We supply sewing rooms, dressmaking schools and home sewers, who need a hand tool that trims cloth to a zigzag edge so that seam allowances do not fray far. We want a design for pinking shears, worked by the thumb in one loop and three or more fingers in the other.

1. Volume: 200,000 a year.
2. Cut: points 4 to 6 mm apart and at least 2 mm deep, over at least 65 mm in one stroke. The next stroke must be able to carry the pattern on.
3. Effort: two layers of dress cotton with less than 40 N at the loops.
4. Edges: they must stay in contact along the whole cut as the shears wear, without adjustment by the user.
5. Strength: 150 N of squeeze at the middle of each loop, at any opening and with something hard caught in the cut, must bend nothing for good. Nor may 50 N spreading the loops at full opening.
6. Size: shut, they fit a pocket 250 x 95 x 18 mm. Mass at most 130 g.
7. Loops: at least 20 mm clear for the thumb. At least 55 mm long and 15 mm high through the middle for the fingers. The surfaces inside must be soft and must not work loose.
8. Pivot: it must not undo itself with repeated opening and closing.
9. Environment: indoors, damp hands, wiping with a damp cloth, an occasional drop of oil.
10. Service: an outside grinder must be able to resharpen them without recutting the zigzag.
11. Our works: a cutlery maker with its own plastics moulding. Dedicated tools are acceptable, but assembly is at the bench, and nobody there can file or set pairs one by one.

The designer's answer:

**What the hand does to the shears**

The loops' load points lie about 86 mm behind the pivot. If 150 N closes the blades on something hard at the first tooth, 20 mm ahead of the pivot, that tooth sees 150 x 86.5 / 20 = 650 N. The pivot carries both forces, about 800 N. This case sizes the pivot. The squeeze also sizes the narrow part of each blade behind it.

**1. Blades: folded strip, not solid bars**

The teeth must stand well above the blade's plate so that they can pass through each other. A solid blade 6.25 mm deep, 95 mm long and 13 mm wide on average weighs about 60 g. Two of them take 120 of the 130 g before there are any handles.

So each blade is 2 mm stainless 420 strip with one edge turned up as a flange. The inside bend radius is 3 mm, the least that the strip bears. The steel hardens to about 53 HRC.

The flanges lie on opposite sides of the pivot, about 10 mm out, and curve in toward the tip on a 640 mm radius. They therefore cross at one point only. That point is at the first tooth at about 55 degrees of opening and runs out to the tip as the shears close.

**2. Teeth that swing without jamming**

There are 15 teeth at 5 mm pitch, 2.5 mm deep, so the row is 75 mm long. The two rows are half a pitch apart, and each crest fills a valley.

Teeth cut straight across the flange would jam. At the first tooth the path of the swing is about 30 degrees off square to the flange, so over 2 mm of thickness a straight tooth would run about 1.2 mm out of its valley. The flanks are therefore cones about the pivot axis.

Behind the teeth the flanges are plain, at the teeth's middle height, so the teeth enter without a step.

**3. A spring sets the mesh, not a shoulder**

A rigid pivot would hold the blades at one fixed height. After 0.1 mm of wear every 45-degree flank would stand 0.07 mm open, and someone would have to reset it.

Instead a disc spring draws the blades together with about 145 N. They touch in two places only: the crossing teeth, and a raised ride 7.5 to 11 mm behind the bolt. By levers, the last tooth gets 145 x 9.25 / (9.25 + 92.5) = 13 N. The first gets 46 N, or nearer 50 N if the ride bears toward its outer edge. If wear takes 0.1 mm off the spring's 0.3 mm of squeeze, it still keeps about five sixths of its force.

The blades bend under this pressure, so each row rises by 0.65 mm toward the tip to make up for it. That amount is an estimate to be tested.

**4. A pivot that cannot unwind**

- The bolt is stainless 304. Its 6.02 mm neck is pressed into a 6.00 mm hole in the thumb blade, so the two turn together.
- The 5.95 mm journal runs in an oil-filled bronze bush pressed into the finger blade. Over 6.65 mm of bore, 800 N gives 20 MPa.
- An M4 screw tightens on the bolt's end. The bolt's 10.25 mm length therefore sets the spring, and the bench sets nothing.
- The finger blade can drag the screw only through the spring, with about 0.1 Nm. The screw is tightened to 1 Nm, with thread lock.
- A 4.2 x 1.4 mm counterbore clears the run-out of the screw's thread, so that its head really seats.
- A recess 0.25 mm deep in the finger blade centres the spring.

**5. Handles moulded onto the steel**

A handle pushed onto a tang needs clearance. With 0.1 mm of play over 44 mm of tang, the far end of the finger loop would move 0.2 mm, and the joint would still need glue or rivets. So ABS is moulded round each tang and through one or two 3.5 mm holes in it.

The tangs step 2.75 mm toward the other blade, which puts the steel at the middle of a 10 mm handle. The two handles are offset by only 2.5 mm in height.

**6. Soft loops that stay in**

A push-in ring can roll out. The TPE liners are moulded into the loops, bond to the ABS and wrap a 4.6 mm rib. They are 2 mm thick at the waist, and the openings flare to both faces because thumb and fingers enter at a slant. The finger liner also covers the shoulder where the forefinger rests.

**7. Two stops**

Closing ends on an 8 x 8 mm pad on the thumb handle, after the last teeth have passed. Opening ends at 87.5 degrees, where the thumb blade's flange meets a lug on the finger blade's.

**Making the pieces**

- **Blades:** blanked with their teeth, flanged, cranked, then hardened. The hole, the bush's flat and the tooth flanks are ground in one holding, so they share one axis. The cutting face is ground last, leaning 5 degrees.
- **Handles:** injection moulded with the tang as an insert. They part at the widest line, and pins hold the tang's tail.
- **Liners:** moulded in a second mould, where they also fill the pin holes.
- **Bolt:** cold headed, drilled, tapped and ground. The head is under twice the shank's diameter.
- **Bush:** pressed, sintered, sized and soaked in oil. All its steps lie along the pressing axis.
- **Bought:** disc spring DIN 2093 C 12.5 x 6.2 x 0.35, and screw ISO 7380 M4 x 6.

**Assembly**

1. Mould the handles onto the finished blades, then the liners into the loops.
2. Press the bolt into the thumb blade from its outer face.
3. Press the bush into the finger blade, tail toward the handle.
4. Put the finger half on the journal, teeth toward teeth.
5. Lay the greased spring in its recess and tighten the screw.
6. Oil the pivot and cut test cloth along the whole row.

**Check against the brief**

1. Volume: not yet shown. Every made piece comes from dedicated tools, but cycle times for 400,000 ground blades a year have to be worked out.
2. Cut: met, with 5 mm pitch, 2.5 mm depth and 75 mm length. The last notches locate the next stroke.
3. Effort: to be tested. Closing empty is estimated at 4 to 9 N; cloth has to be tried.
4. Edge contact: to be tested along the whole row, since it depends on the 0.65 mm rise.
5. Strength: to be tested.
   - The blade's neck is about 9 mm wide, so plain bending gives 150 x 57 / (2 x 9² / 6) = 320 MPa. The step in the tang adds twist, and the peak is estimated at 1,000 MPa against a yield of about 1,400.
   - The ABS is estimated at up to 20 MPa. That is well under its yield of about 45, but close to the 21 MPa it bears for a lasting load.
   - The bolt is drilled where it leaves the blade, and bends there at about 800 x 4 / 19 = 170 MPa. Its press fit in a 2 mm blade must also hold it square against about 800 x 4 = 3,200 Nmm, a sum still to be done before release.
   - Spreading puts about 50 x 86 / 9 = 480 N on the lug's face, which is about 1.8 x 1.2 mm after grinding, or 220 MPa.
   - The first tooth's root is about 5 x 1.6 mm, so 650 N on its crest gives 650 x 2.5 / (5 x 1.6² / 6) = 760 MPa. Resharpening thins it: 0.3 mm off the face gives about 1,150 MPa, but 0.5 mm would pass the yield of about 1,400. So 0.3 mm is the limit, and the grinder must be told.
6. Size and mass: met, at 221 x 83 mm, 14.6 mm over the bolt and screw heads, and 116 g.
7. Loops: clearances met. The thumb has 23 mm; the fingers have 64 mm by about 18 mm. The lining is soft throughout, but thins to about 0.8 mm at the lip, and over the rib's shoulder where the opening flares most. Whether that still feels soft is open; if not, the rib and lip must change. Whether the bond and the rib hold the lining in long use is to be tested.
8. Pivot: met, 0.1 Nm of drag against 1 Nm.
9. Environment: not yet met. The blades and bolt are stainless, but the spring and screw are not and rely on grease and oil. Wiping takes these off wherever the two parts show, so both must become stainless, and the spring's force must then be checked again. The ABS and TPE need trying with the oil.
10. Resharpening: met. Only the flange's outer face is ground. Shut, the faces at the row's end are about 1.8 mm past each other, so with 0.3 mm taken off each blade, the limit set by the first tooth's strength, the last teeth still pass.
11. Works: no pair is filed or set. That any two blades cut together depends on the test in 4, with blades picked at random.

design.py (build123d, millimetres) builds the pieces and their assembly, and ends with product, the parts list, where each made piece names the folder of its shop programs. Its other words: bodies: what moves as one, the first standing still; joins: how the copies of a body hold; joints: a tree, each at 0 in the pose drawn; holds_by: the pair that keeps a setting, or hand, or load; flexible: thin and springy; stops: copies that meet at the end of a range; order: each copy with the way it comes from, and how far; show: about six seconds of the product at work; stands: false if it is held, hung or bolted down; in_place: wound, tied or threaded where it sits; yearly: how many are made in a year; spec: the ratings, loads, sizes and flows of such a product; tolerances: datums, sizes and fits that matter, by piece.

FILE: design.py
"""Pinking shears: two flanged blades with meshing teeth on one bolt, in ABS handles with soft liners."""
import math

from build123d import *


# Blades. The pivot is the origin, the outer face lies on z = 0, and the flange stands up along +y.
SHEET = 2
BEND_R = 3  # inside, the least that the strip bears
ROW_R, ROW_X, ROW_Y = 640, -15, 10.4  # the flange's curve, and where it lies furthest out; shut, the last teeth keep 1.4 in mesh
TIP_X, TIP_R, CORNER_R = 95, 1.5, 1
BACK = [(-14.5, -9), (60, -7.5), (TIP_X, -5)]  # an arc from heel to tip
BORE, BORE_CHAMFER, SEAT_D = 6, 0.3, 9  # ground H6: the bolt's hole in the thumb blade, and the spacer's in the finger blade
FLAT_X, FLAT_Y, FLAT_DEEP = (-12, 6.5), 6.25, 0.15  # the spacer's flat, ground in one holding with the teeth
MESH = 5  # from the outer face to the middle of the teeth
PITCH, TEETH, FIRST_TOOTH = 5, 15, 20  # the flanks meet at 90 degrees, and each crest fills the valley that it runs in; both are drawn without the wheel's R0.05
ROW_START = FIRST_TOOTH - PITCH / 4  # nearer the pivot the flanges are plain, and ride on each other, so that the teeth enter without a step
TOOTH_H = PITCH / 2
BOW = 0.65  # each row rises to its tip by about as much as the blade springs back under the edge pressure
TOP = MESH + TOOTH_H / 2 + BOW
RAKE, FACE_STOCK, FACE_END = 5, 0.1, -20  # the ground cutting face: its lean, its depth at the crests, its end
OPEN, LUG_X, LUG_L, LUG_H = 87.5, 8.3, 6, 1.2  # wide open, the thumb blade's flange meets a lug on the finger blade's
CRANK_AT, CRANK_HEADING, CRANK_L = (-23, 7), 129, 10  # the tang steps over to the handle's middle
RUN_OUT, FLANGE_END = (-22, 9.5), (-38, 14)  # between these the flange is coined out flat and widens into the tang
NECK, NECK_R = (-28.8, 2.8), 10  # where the heel meets the tang
THUMB_TANG = [(-50, 19.5), (-61, 27), (-60, 19), (-66, 13), (-81, 13), (-81, 9.5), (-64, 8), (-44, 4.5)]
FINGER_TANG = [(-48.5, 17.5), (-45.5, 12), (-49, 5.5), (-59, 2), (-74, 2.3), (-74, -3), (-60, -2.2), (-44, 0)]
KEY_D = 3.5  # holes that key the plastic to the tang
THUMB_KEYS, FINGER_KEYS = [(-43, 10.5), (-54, 13.5)], [(-40, 8)]

# Handles, measured from the pivot; z = 0 is the handle's middle, where its moulds part.
GRIP, COVER = 10, 1.25  # the thickness, and the plastic over the blade's outer face
GRIP_OFFSET = MESH + COVER - GRIP / 2
TANG_RISE = GRIP / 2 - COVER - SHEET / 2
TANG_TOP = TANG_RISE + SHEET
THUMB_ORIGIN = Pos(THUMB_KEYS[0][0], -THUMB_KEYS[0][1])  # a handle's own origin is its first key, toward which it shrinks
FINGER_ORIGIN = Pos(FINGER_KEYS[0])
NOSE_R, DRAFT = 0.8, 1.5
CROWN = 0.33  # how much of their sweep the sides have made, halfway to the face
FLARE = [(0, 0), (0.15, 0.025), (0.35, 0.12), (0.65, 0.42), (1, 1)]  # the openings are round at the waist: share of the height, share of the sweep
# Outlines, from the V round the loop to the nose: x, y at the widest line, then x, y on the face.
THUMB_OUTLINE = [
    (-28, 0, -28.5, -0.5), (-44, -2.5, -44, -3.5), (-60, -5.5, -60, -6.5), (-78, -7.5, -78, -8.5), (-95, -9, -94.5, -10.5),
    (-105.5, -18, -103.5, -19), (-106, -31, -104, -30.5), (-99, -42.5, -97.5, -41), (-86, -47, -86, -45),
    (-73.5, -42.5, -74.5, -41.5), (-62, -31, -62.5, -30), (-50, -23, -50.5, -21.5), (-34, -17, -34.5, -15.5), (-14, -12.5, -15, -11.5)]
FINGER_OUTLINE = [
    (-28, 0.5, -28.5, 1), (-44, -2, -44, -1), (-60, -4, -60, -3), (-80, -5.5, -80, -4), (-99, -6, -99, -3.5),
    (-114, -4.5, -113, -1), (-124, 4.5, -121.5, 5), (-125, 17, -123.5, 16.5), (-112.5, 29, -111.5, 28), (-96, 34.5, -95.5, 33),
    (-78, 35.5, -78, 34), (-60, 30, -60.5, 28.5), (-47, 22, -47.5, 21), (-34, 15.5, -34.5, 14.5), (-13.5, 12, -14.5, 11)]
STOP_L, STOP_H, STOP_DEEP, STOP_HEADING = 8, 8, 3, 8  # the pad on the thumb handle that meets the finger handle
STOP_AT = FINGER_OUTLINE[1][:2]
# Loops: x, y at the opening's waist, then x, y where the liner ends on the face.
THUMB_LOOP = [
    (-71, -27, -62, -22), (-73.5, -21, -65, -14), (-79, -17.5, -73.5, -10), (-86.5, -16.5, -85, -10),
    (-94, -18.5, -95.5, -12), (-99, -24.5, -102.5, -20), (-99, -31.5, -102.5, -31), (-95, -37, -97, -39.5),
    (-86, -40, -86, -44), (-78, -37.5, -75, -40.5), (-73, -33, -66, -32)]
FINGER_LOOP = [
    (-56.5, 11.5, -47.5, 12), (-59, 17.5, -51.5, 20.5), (-68, 23, -64, 29), (-85, 26.5, -84, 33), (-103, 24, -103, 30),
    (-116.5, 19, -118, 22), (-120.5, 13, -123, 13.5), (-118.5, 6.5, -119.5, 4), (-111.5, 5, -110, 0),
    (-99, 7, -98, -1), (-86, 7.5, -84, -1.5), (-73, 6.5, -70, -1), (-62.5, 5.5, -58, 0), (-57.5, 7, -50.5, 4)]
LIP = 0.8  # the liner's land on the face
LINER, RIB = 2, 4.6  # the liner at the waist, and the handle's rib that it wraps
THUMB_PINS, FINGER_PINS, PIN_D = (-78, -11.5), (-71, 0.8), 2  # mould pins hold each tang's tail from both sides; the liner fills their holes
REST_EDGE = [(-59, 1), (-48.5, 4), (-43.5, 8), (-35.5, 18.5)]  # the soft rest for the forefinger, on the shoulder
REST_END = [(-56, 33), (-61.5, 23)]
REST_SKIN, REST_FACING = 1.5, 57  # its thickness, and the way that the shoulder faces

# Pivot. The spring draws the blades together on two places only, the crossing teeth and the spacer's ride behind the bolt.
# So the edges press with 49 N at the first tooth and 13 N at the last, and the spring takes up tolerance and wear.
HEAD_D, HEAD_RIM, HEAD_DOME, HEAD_FILLET = 11.5, 1.2, 0.9, 0.25
NECK_D, JOURNAL_D, LEAD_IN = BORE + 0.02, BORE - 0.05, 0.2  # ground: pressed into the thumb blade, and running in the spacer
SPACER_D, SPACER_L = 12, 2 * (MESH - SHEET + FLAT_DEEP)  # oil-filled bronze; its length is taken over the ride
RIDE_IN, RIDE_OUT, RIDE_H = 7.5, 11, 0.5  # the raised end of the spacer's tail, on which the thumb blade slides
SPIGOT_D, SPIGOT_L = SEAT_D + 0.04, 1.45  # pressed into the finger blade, on a mandrel that keeps the bore's size
DISC_D, DISC_BORE, DISC_T, DISC_H = 12.5, 6.2, 0.35, 0.8  # DIN 2093 C 12.5, greased
DISC_SQUEEZE = 0.3
RECESS_D, RECESS_DEEP = DISC_D + 0.2, 0.25  # ground into the finger blade: it centres the spring, and seats its rim all round
BOLT_L = 2 * MESH - RECESS_DEEP + DISC_H - DISC_SQUEEZE  # the screw is tightened on the bolt's end, which sets the spring
THREAD, THREAD_PITCH, MOUTH_D, TAP_L, TAP_DRILL, DRILL_L = 4, 0.7, 4.5, 7.2, 3.3, 8.4  # M4 x 0.7, in the bolt's end
RELIEF_D, RELIEF_L = 4.2, 2 * THREAD_PITCH  # clears the thread's run-out under the screw's head
SCREW_L, SCREW_D, SCREW_H, SCREW_RIM, SCREW_TOP_D, SCREW_DOME_R = 6, 7.6, 2.2, 0.35, 3.1, 5  # ISO 7380 M4 x 6
SOCKET_AF, SOCKET_DEEP = 2.5, 1.3  # for a 2.5 hex key
LEAN, LIFT = (3.7, -0.6), 7.55

ROW_PLANE = Plane.YZ.offset(ROW_X)
ROW_AXIS = Axis((ROW_X, ROW_Y - ROW_R, 0), (0, 0, 1))
CRANK_PLANE = Pos(CRANK_AT) * Rot(0, 0, CRANK_HEADING) * Plane.XZ.location
REACH = 125  # past every end of a blade
LOW = (Align.CENTER, Align.CENTER, Align.MIN)


def along_row(section, end):
    """A section (y, z) carried along the flange's curve, from past the tip back to x = end."""
    first, last = (math.degrees(math.asin((x - ROW_X) / ROW_R)) for x in (TIP_X + 10, end))
    return revolve(section.rotate(ROW_AXIS, -first), ROW_AXIS, first - last, mode=Mode.PRIVATE)


def flange_tool(lift, end):
    """What lies outside the flange's outer face (lift 0) or its inner face (lift SHEET)."""
    with BuildSketch(ROW_PLANE) as section:
        with BuildLine():
            FilletPolyline((0, lift), (ROW_Y - lift, lift), (ROW_Y - lift, 3 * MESH), radius=BEND_R + SHEET - lift)
            Polyline((ROW_Y - lift, 3 * MESH), (5 * ROW_Y, 3 * MESH), (5 * ROW_Y, -MESH), (0, -MESH), (0, lift))
        make_face()
    return along_row(section.sketch, end)


def plate_tool(lift):
    """What lies above the cranked plate's outer face (lift 0) or its inner face (lift SHEET)."""
    shift = lift * math.tan(math.atan2(TANG_RISE, CRANK_L) / 2)
    foot, crown = (-shift, lift), (CRANK_L - shift, TANG_RISE + lift)
    with BuildPart() as room:
        with BuildSketch(CRANK_PLANE):
            Polygon((-REACH, 3 * MESH), (-REACH, lift), foot, crown, (REACH, crown[1]), (REACH, 3 * MESH), align=None)
            fillet(vertices().sort_by_distance(foot)[0], BEND_R + SHEET - lift)
            fillet(vertices().sort_by_distance(crown)[0], BEND_R + lift)
        extrude(amount=REACH, both=True)
    return room.part


def flange_die():
    """What lies outside the flange, but for the wedge where it runs out into the tang."""
    outside = flange_tool(0, FLANGE_END[0])
    with BuildPart() as die:
        add(outside)
        with BuildSketch(Plane.XY.offset(TANG_RISE)):
            Polygon(RUN_OUT, FLANGE_END, (FLANGE_END[0] - SHEET, FLANGE_END[1]), (FLANGE_END[0] - SHEET, RUN_OUT[1]), align=None)
        extrude(amount=3 * MESH, mode=Mode.SUBTRACT)
    return die.part


def plan(tang, spare):
    """The blade's outline, with room for the flange."""
    with BuildSketch() as outline:
        with BuildLine():
            ThreePointArc(BACK)
            Polyline(BACK[-1], (TIP_X, FLANGE_END[1]), FLANGE_END, *tang, NECK, BACK[0])
        make_face()
        for corners, radius in (([*tang, BACK[0]], CORNER_R), ([NECK], NECK_R), ([BACK[-1]], TIP_R)):
            fillet([vertices().sort_by_distance(corner)[0] for corner in corners], radius)
        if spare:
            offset(amount=spare)
    return outline.sketch


def bow(radius):
    return BOW * (radius / TIP_X) ** 2


def zigzag(side):
    """The row's profile (radius, height). Side 1 begins with a crest and side -1 with a valley, so that each fills the other."""
    teeth = [(FIRST_TOOTH + i * PITCH / 2, side * (-1) ** i * TOOTH_H / 2) for i in range(2 * TEETH)]
    points = [(ROW_START, 0), *teeth, (ROW_START + TEETH * PITCH, 0)]
    return [(radius, MESH + height + bow(radius)) for radius, height in points]


def blade(side, tang, keys, bore, spare):
    """A plate with a toothed flange and a cranked tang; the finger blade (side 1) has the lug. spare is what blanking leaves on the unground edges."""
    outline, above, die = plan(tang, spare), plate_tool(0), flange_die()
    punch, wall, teeth = plate_tool(SHEET), flange_tool(SHEET, FLANGE_END[0] - SHEET - spare), zigzag(side)
    plain, rear = teeth[0][1], TANG_TOP + spare
    with BuildPart() as flange:
        with Locations((LUG_X, 0)):
            Box(TIP_X, REACH / 2, TOP, align=(Align.MIN, Align.CENTER, Align.MIN))
        with BuildSketch(Plane.XZ.rotated((0, 0, -45))):  # the flanks are cones about the pivot, so that they pass without jamming
            Polygon((0, plain), *teeth, (REACH, teeth[-1][1]), (REACH, 2 * MESH), (0, 2 * MESH), align=None)
        revolve(axis=Axis.Z, revolution_arc=135, mode=Mode.SUBTRACT)
        with BuildSketch(Plane.XZ):  # behind the lug's place the flange is level with the tang
            if side > 0:
                with Locations((LUG_X - BEND_R, plain)):  # the lug's nose fits the inside of the other blade's bend
                    Circle(BEND_R)
                Polygon((LUG_X - LUG_L - 2 * LUG_H, TANG_TOP), (LUG_X - LUG_L, MESH + LUG_H), (LUG_X - BEND_R, MESH + LUG_H), (LUG_X - BEND_R, TANG_TOP), align=None)
                Rectangle(REACH, 2 * (MESH + LUG_H), mode=Mode.INTERSECT)
            Polygon((LUG_X, 0), (LUG_X, plain), (LUG_X - SHEET, rear), (-REACH, rear), (-REACH, 0), align=None)
        extrude(amount=REACH / 4, both=True)
        add(wall, mode=Mode.INTERSECT)
    with BuildSketch(ROW_PLANE) as cutting_face:
        edge = ROW_Y - FACE_STOCK
        Polygon((edge - TOP * math.tan(math.radians(RAKE)), 0), (ROW_Y + 1, 0), (ROW_Y + 1, TOP), (edge, TOP), align=None)
    ground, hollow = along_row(cutting_face.sketch, FACE_END), punch - flange.part
    with BuildPart() as part:
        extrude(outline, amount=TOP, dir=(0, 0, 1))
        add(above, mode=Mode.INTERSECT)
        for tool in (die, hollow, ground):
            add(tool, mode=Mode.SUBTRACT)
        with Locations((FLAT_X[0], FLAT_Y, SHEET - FLAT_DEEP)):
            Box(FLAT_X[1] - FLAT_X[0], 2 * ROW_Y, MESH, align=(Align.MIN, Align.MAX, Align.MIN), mode=Mode.SUBTRACT)
        with Locations(keys):
            Hole(KEY_D / 2)
        Hole(bore / 2)
    return part.part


def make_thumb_blade(spare=0):
    body = blade(-1, THUMB_TANG, THUMB_KEYS, BORE, spare)
    with BuildPart() as part:
        add(body)
        with Locations(Rot(180, 0, 0)):
            CounterSinkHole(BORE / 2, BORE / 2 + BORE_CHAMFER, counter_sink_angle=90)
    return part.part


def make_finger_blade(spare=0):
    body = blade(1, FINGER_TANG, FINGER_KEYS, SEAT_D, spare)
    with BuildPart() as part:
        add(body)
        Cylinder(RECESS_D / 2, RECESS_DEEP, align=LOW, mode=Mode.SUBTRACT)
    return part.part


def between(rows, share=0.0, more=0.0):
    """Points a share of the way from each row's first point to its second, and so many mm further."""
    pairs = [(Vector(row[:2]), Vector(row[2:])) for row in rows]
    return [a + (b - a) * share + (b - a).normalized() * more for a, b in pairs]


def lofted(levels, ring=True, ruled=False):
    """A body through outlines (z, points) above its middle, and the same below."""
    with BuildPart() as body:
        for z, points in levels:
            with BuildSketch(Plane.XY.offset(z)):
                with BuildLine():
                    Spline(points, periodic=ring)
                    if not ring:
                        Line(points[-1], points[0])
                make_face()
                if not ring:
                    fillet(vertices(), NOSE_R)
        loft(ruled=ruled)
        mirror(about=Plane.XY)
    return body.part


def crowned(outline, thickness=GRIP):
    """A handle with flat faces and crowned sides."""
    return lofted([(0, between(outline)), (thickness / 4, between(outline, CROWN)), (thickness / 2, between(outline, 1))], ring=False)


def opening(loop):
    """The hole of a loop, which flares to both faces."""
    return lofted([(height * GRIP / 2, between(loop, sweep, -sweep * LIP)) for height, sweep in FLARE])


def seat(loop):
    """The handle's room for a liner, with a rib all round its waist."""
    lean = (GRIP - RIB) / 2 * math.tan(math.radians(DRAFT))
    return lofted([(0, between(loop, 0, LINER)), (RIB / 2 - 0.5, between(loop, 0.1, 0.9 * LINER)),
                   (RIB / 2, between(loop, 1, -lean)), (GRIP / 2, between(loop, 1))], ruled=True)


def rest():
    """The room for the soft layer round the finger handle's shoulder."""
    core = Pos(-Vector(REST_SKIN, 0).rotate(Axis.Z, REST_FACING)) * crowned(FINGER_OUTLINE, GRIP - 2 * REST_SKIN)
    with BuildPart() as layer:
        with BuildSketch():
            with BuildLine():
                Spline(REST_EDGE)
                Polyline(REST_EDGE[-1], *REST_END, REST_EDGE[0])
            make_face()
        extrude(amount=GRIP, both=True)
        add(core, mode=Mode.SUBTRACT)
    return layer.part


def pins(at):
    """The holes of the mould's support pins, down to each face of the tang."""
    with BuildPart() as holes:
        with Locations((*at, SHEET / 2)):
            Cylinder(PIN_D / 2, RIB / 2, align=LOW)
        mirror(about=Plane.XY)
    return holes.part


def thumb_body():
    """The thumb handle's outside, with the pad that stops the stroke."""
    body = crowned(THUMB_OUTLINE)
    with BuildPart() as handle:
        add(body)
        with BuildSketch(Location(STOP_AT, STOP_HEADING)):
            with Locations((0, 2 * GRIP_OFFSET * math.tan(math.radians(DRAFT)))):
                Rectangle(STOP_L, STOP_DEEP, align=(Align.CENTER, Align.MAX))
        extrude(amount=STOP_H / 2, both=True, taper=DRAFT)
    return handle.part


def finger_body():
    return crowned(FINGER_OUTLINE)


def cut(body, *rooms, origin=Pos()):
    with BuildPart() as part, Locations(origin.inverse()):
        add(body)
        for room in rooms:
            add(room, mode=Mode.SUBTRACT)
    return part.part


OVER = (180, 0, 0)
THUMB_INSERT = Location((0, 0, GRIP / 2 - COVER), OVER)
FINGER_INSERT = Location((0, 0, COVER - GRIP / 2))


def make_thumb_handle():
    return cut(thumb_body(), seat(THUMB_LOOP), pins(THUMB_PINS), THUMB_INSERT * make_thumb_blade(), origin=THUMB_ORIGIN)


def make_finger_handle():
    return cut(finger_body(), seat(FINGER_LOOP), rest(), pins(FINGER_PINS), FINGER_INSERT * make_finger_blade(), origin=FINGER_ORIGIN)


def make_thumb_liner():
    return cut(seat(THUMB_LOOP) + pins(THUMB_PINS), opening(THUMB_LOOP))


def make_finger_liner():
    layer, body, ring, studs, hole = rest(), finger_body(), seat(FINGER_LOOP), pins(FINGER_PINS), opening(FINGER_LOOP)
    with BuildPart() as liner:
        add(layer)
        add(body, mode=Mode.INTERSECT)
        add([ring, studs])
        add(hole, mode=Mode.SUBTRACT)
    return liner.part


def bolt_section(stock=0):
    """From the end: journal, neck, and the domed head on z = 0; stock is left for grinding."""
    journal_r, neck_r, end = JOURNAL_D / 2 + stock, NECK_D / 2 + stock, -BOLT_L - stock
    with BuildSketch() as section:
        with BuildLine():
            Polyline((0, HEAD_RIM + HEAD_DOME), (0, end), (journal_r - LEAD_IN, end), (journal_r, end + LEAD_IN),
                     (journal_r, -SHEET - LEAD_IN), (neck_r, -SHEET), (neck_r, 0), (HEAD_D / 2, 0), (HEAD_D / 2, HEAD_RIM))
            TangentArc((0, HEAD_RIM + HEAD_DOME), (HEAD_D / 2, HEAD_RIM), tangent=(1, 0))
        make_face()
        fillet([*vertices().group_by(Axis.X)[-1], vertices().sort_by_distance((neck_r, 0))[0]], HEAD_FILLET)
    return section.sketch


def make_pivot_bolt():
    section = bolt_section()
    with BuildPart() as bolt:
        with BuildSketch(Plane.XZ):
            add(section)
        revolve(axis=Axis.Z)
        with Locations(Location((0, 0, -BOLT_L), OVER)):
            CounterSinkHole(RELIEF_D / 2, MOUTH_D / 2, RELIEF_L, counter_sink_angle=90)
            Hole(THREAD / 2, TAP_L)
            Hole(TAP_DRILL / 2, DRILL_L)
    return bolt.part


def make_spacer(stock=0):
    """A bush with a tail, standing on the finger blade's flat; stock is left for sizing."""
    with BuildPart() as spacer:
        with BuildSketch(Plane.XY.offset(-stock)):
            Rectangle(RIDE_OUT, SPACER_D, align=(Align.MAX, Align.CENTER))
            Circle(RIDE_OUT, mode=Mode.INTERSECT)
            Circle(SPACER_D / 2)
            fillet(vertices().filter_by_position(Axis.X, -RIDE_OUT, -RIDE_IN), CORNER_R)
        extrude(amount=SPACER_L + 2 * stock)
        with Locations((0, 0, SPACER_L - RIDE_H)):
            Box(2 * RIDE_IN, 2 * SPACER_D, SPACER_L, align=LOW, mode=Mode.SUBTRACT)
        with Locations((0, 0, -SPIGOT_L)):
            Cylinder(SPIGOT_D / 2 + stock, SPIGOT_L, align=LOW)
        Hole(BORE / 2 - stock)
        chamfer([*edges().group_by(Axis.Z)[0], edges().filter_by(GeomType.CIRCLE).group_by(SortBy.RADIUS)[1].sort_by(Axis.Z)[-1]], BORE_CHAMFER)
    return spacer.part


def make_disc_spring():
    with BuildPart() as disc:  # unloaded
        with BuildSketch(Plane.XZ):
            Polygon((DISC_D / 2, 0), (DISC_D / 2, DISC_T), (DISC_BORE / 2, DISC_H), (DISC_BORE / 2, DISC_H - DISC_T), align=None)
        revolve(axis=Axis.Z)
    return disc.part


def make_pivot_screw():
    with BuildPart() as screw:
        with BuildSketch(Plane.XZ):
            with BuildLine():
                top, rim = (SCREW_TOP_D / 2, SCREW_H), (SCREW_D / 2, SCREW_RIM)
                Polyline(top, (0, SCREW_H), (0, -SCREW_L), (THREAD / 2, -SCREW_L), (THREAD / 2, 0), (SCREW_D / 2, 0), rim)
                RadiusArc(top, rim, SCREW_DOME_R)
            make_face()
        revolve(axis=Axis.Z)
        with BuildSketch(Plane.XY.offset(SCREW_H)):
            RegularPolygon(SOCKET_AF / 2, 6, major_radius=False)
        extrude(amount=-SOCKET_DEEP, mode=Mode.SUBTRACT)
    return screw.part


POSE = Pos(0, 0, LIFT) * Rot(*LEAN, 0)

if __name__ == "__main__":
    assembly = Compound(children=[
        POSE * Location((0, 0, -MESH)) * make_finger_blade(),  # Finger blade-1
        POSE * Location((0, 0, -GRIP_OFFSET)) * FINGER_ORIGIN * make_finger_handle(),  # Finger handle-1
        POSE * Location((0, 0, -GRIP_OFFSET)) * make_finger_liner(),  # Finger liner-1
        POSE * Location((0, 0, MESH), OVER) * make_thumb_blade(),  # Thumb blade-1
        POSE * Location((0, 0, GRIP_OFFSET)) * THUMB_ORIGIN * make_thumb_handle(),  # Thumb handle-1
        POSE * Location((0, 0, GRIP_OFFSET)) * make_thumb_liner(),  # Thumb liner-1
        POSE * Location((0, 0, MESH)) * make_pivot_bolt(),  # Pivot bolt-1
        POSE * Location((0, 0, -SPACER_L / 2)) * make_spacer(),  # Spacer-1
        POSE * Location((0, 0, RECESS_DEEP - MESH), OVER) * make_disc_spring(),  # Disc spring-1
        POSE * Location((0, 0, MESH - BOLT_L), OVER) * make_pivot_screw(),  # Pivot screw, thread lock-1
    ])

PIVOT, UP, DOWN = list(POSE.position), list(POSE.z_axis.direction), list(-POSE.z_axis.direction)
BEHIND, ACROSS = list(-POSE.x_axis.direction), list(POSE.y_axis.direction)
SQUEEZE, SPREAD = 150, 50  # newtons: a strong hand, closing and opening
product = {
    "name": "Pinking shears",
    "yearly": 200000,

    "pieces": {
        "Thumb blade": {"folder": "thumb_blade", "material": "stainless steel 420", "finish": "brushed stainless steel"},
        "Finger blade": {"folder": "finger_blade", "material": "stainless steel 420", "finish": "brushed stainless steel"},
        "Thumb handle": {"folder": "thumb_handle", "material": "ABS", "finish": "#3c3b3d plastic"},
        "Finger handle": {"folder": "finger_handle", "material": "ABS", "finish": "#3c3b3d plastic"},
        "Thumb liner": {"folder": "thumb_liner", "material": "TPE", "finish": "#48a0dc plastic"},
        "Finger liner": {"folder": "finger_liner", "material": "TPE", "finish": "#48a0dc plastic"},
        "Pivot bolt": {"folder": "pivot_bolt", "material": "stainless steel 304", "finish": "polished stainless steel",
                       "threads": [{"male": False, "d": THREAD, "pitch": THREAD_PITCH, "from": [0, 0, RELIEF_L - BOLT_L], "to": [0, 0, TAP_L - BOLT_L]}]},
        "Spacer": {"folder": "spacer", "material": "sintered bronze", "finish": "bronze"},
        "Disc spring": {"bought": "disc spring DIN 2093 C, 12.5 x 6.2 x 0.35, 151 N", "material": "spring steel 51CrV4",
                        "finish": "phosphated, dark grey", "grams": 0.25, "flexible": True},
        "Pivot screw, thread lock": {"bought": "ISO7380 M4x6"},  # class 10.9, tightened to 1 Nm
    },
    "bodies": {
        "finger half": ["Finger blade-1", "Finger handle-1", "Finger liner-1", "Spacer-1", "Disc spring-1"],
        "thumb half": ["Thumb blade-1", "Thumb handle-1", "Thumb liner-1", "Pivot bolt-1", "Pivot screw, thread lock-1"],
    },
    "joins": [
        ["Thumb handle-1", "Thumb blade-1", "overmould"], ["Thumb liner-1", "Thumb handle-1", "overmould"],
        ["Finger handle-1", "Finger blade-1", "overmould"], ["Finger liner-1", "Finger handle-1", "overmould"],
        ["Pivot bolt-1", "Thumb blade-1", "press"], ["Spacer-1", "Finger blade-1", "press"],
    ],
    # The blades are drawn unloaded and rigid; fitted, they spring apart by their bow where the teeth cross
    "joints": [{"name": "open", "type": "hinge", "on": "finger half", "moves": "thumb half", "at": PIVOT, "axis": UP, "range": [0, OPEN],
                "holds_by": ["Disc spring-1", "Pivot screw, thread lock-1"]}],
    "stops": [{"joint": "open", "at": 0, "between": ["Thumb handle-1", "Finger handle-1"]},
              {"joint": "open", "at": OPEN, "between": ["Thumb blade-1", "Finger blade-1"]}],
    "order": [
        {"put": ["Thumb blade-1"]},
        {"put": ["Thumb handle-1"], "from": BEHIND, "travel": 80},  # moulded round the tang, not pushed on
        {"put": ["Thumb liner-1"], "in_place": "poured"},  # injection moulded into the loop
        {"put": ["Pivot bolt-1"], "from": UP, "travel": 25},
        {"group": "finger half", "steps": [
            {"put": ["Finger blade-1"]},
            {"put": ["Finger handle-1"], "from": BEHIND, "travel": 70},  # moulded round the tang, not pushed on
            {"put": ["Finger liner-1"], "in_place": "poured"},  # injection moulded into the loop
            {"put": ["Spacer-1"], "from": UP, "travel": 15}]},
        {"put": ["@finger half"], "from": DOWN, "travel": 25},
        {"put": ["Disc spring-1"], "from": DOWN, "travel": 15},
        {"put": ["Pivot screw, thread lock-1"], "from": DOWN, "travel": 15},
    ],
    "show": [{"move": {"open": 60}, "seconds": 1.5}, {"move": {"open": 0}, "seconds": 2}, {"move": {"open": 45}, "seconds": 1}, {"move": {"open": 0}, "seconds": 1.5}],
    "stands": False,  # a hand tool
    "tolerances": {
        "Spacer": {"datums": [[1 - RIDE_OUT, 0, SPACER_L]], "features": [{"at": [-RIDE_IN, 0, 0], "place": 0.02}]},
        "Pivot bolt": {"datums": [[0, HEAD_D / 2 - 1, 0]], "features": [
            {"at": [0, NECK_D / 2, -1], "size": [0, 0.008]}, {"at": [0, (MOUTH_D + JOURNAL_D) / 4 - 0.1, -BOLT_L], "place": 0.03}]}},
    "spec": {"size": [221, 83, None], "grams": 116,
             "loads": [{"on": "Thumb handle-1", "newtons": SQUEEZE, "way": ACROSS, "at": list((POSE * Pos(*THUMB_LOOP[3][:2], GRIP_OFFSET)).position)},
                       {"on": "Finger handle-1", "newtons": SQUEEZE, "way": [-v for v in ACROSS], "at": list((POSE * Pos(*FINGER_LOOP[10][:2], -GRIP_OFFSET)).position)},
                       {"joint": "open", "newtons": SPREAD}]},
}
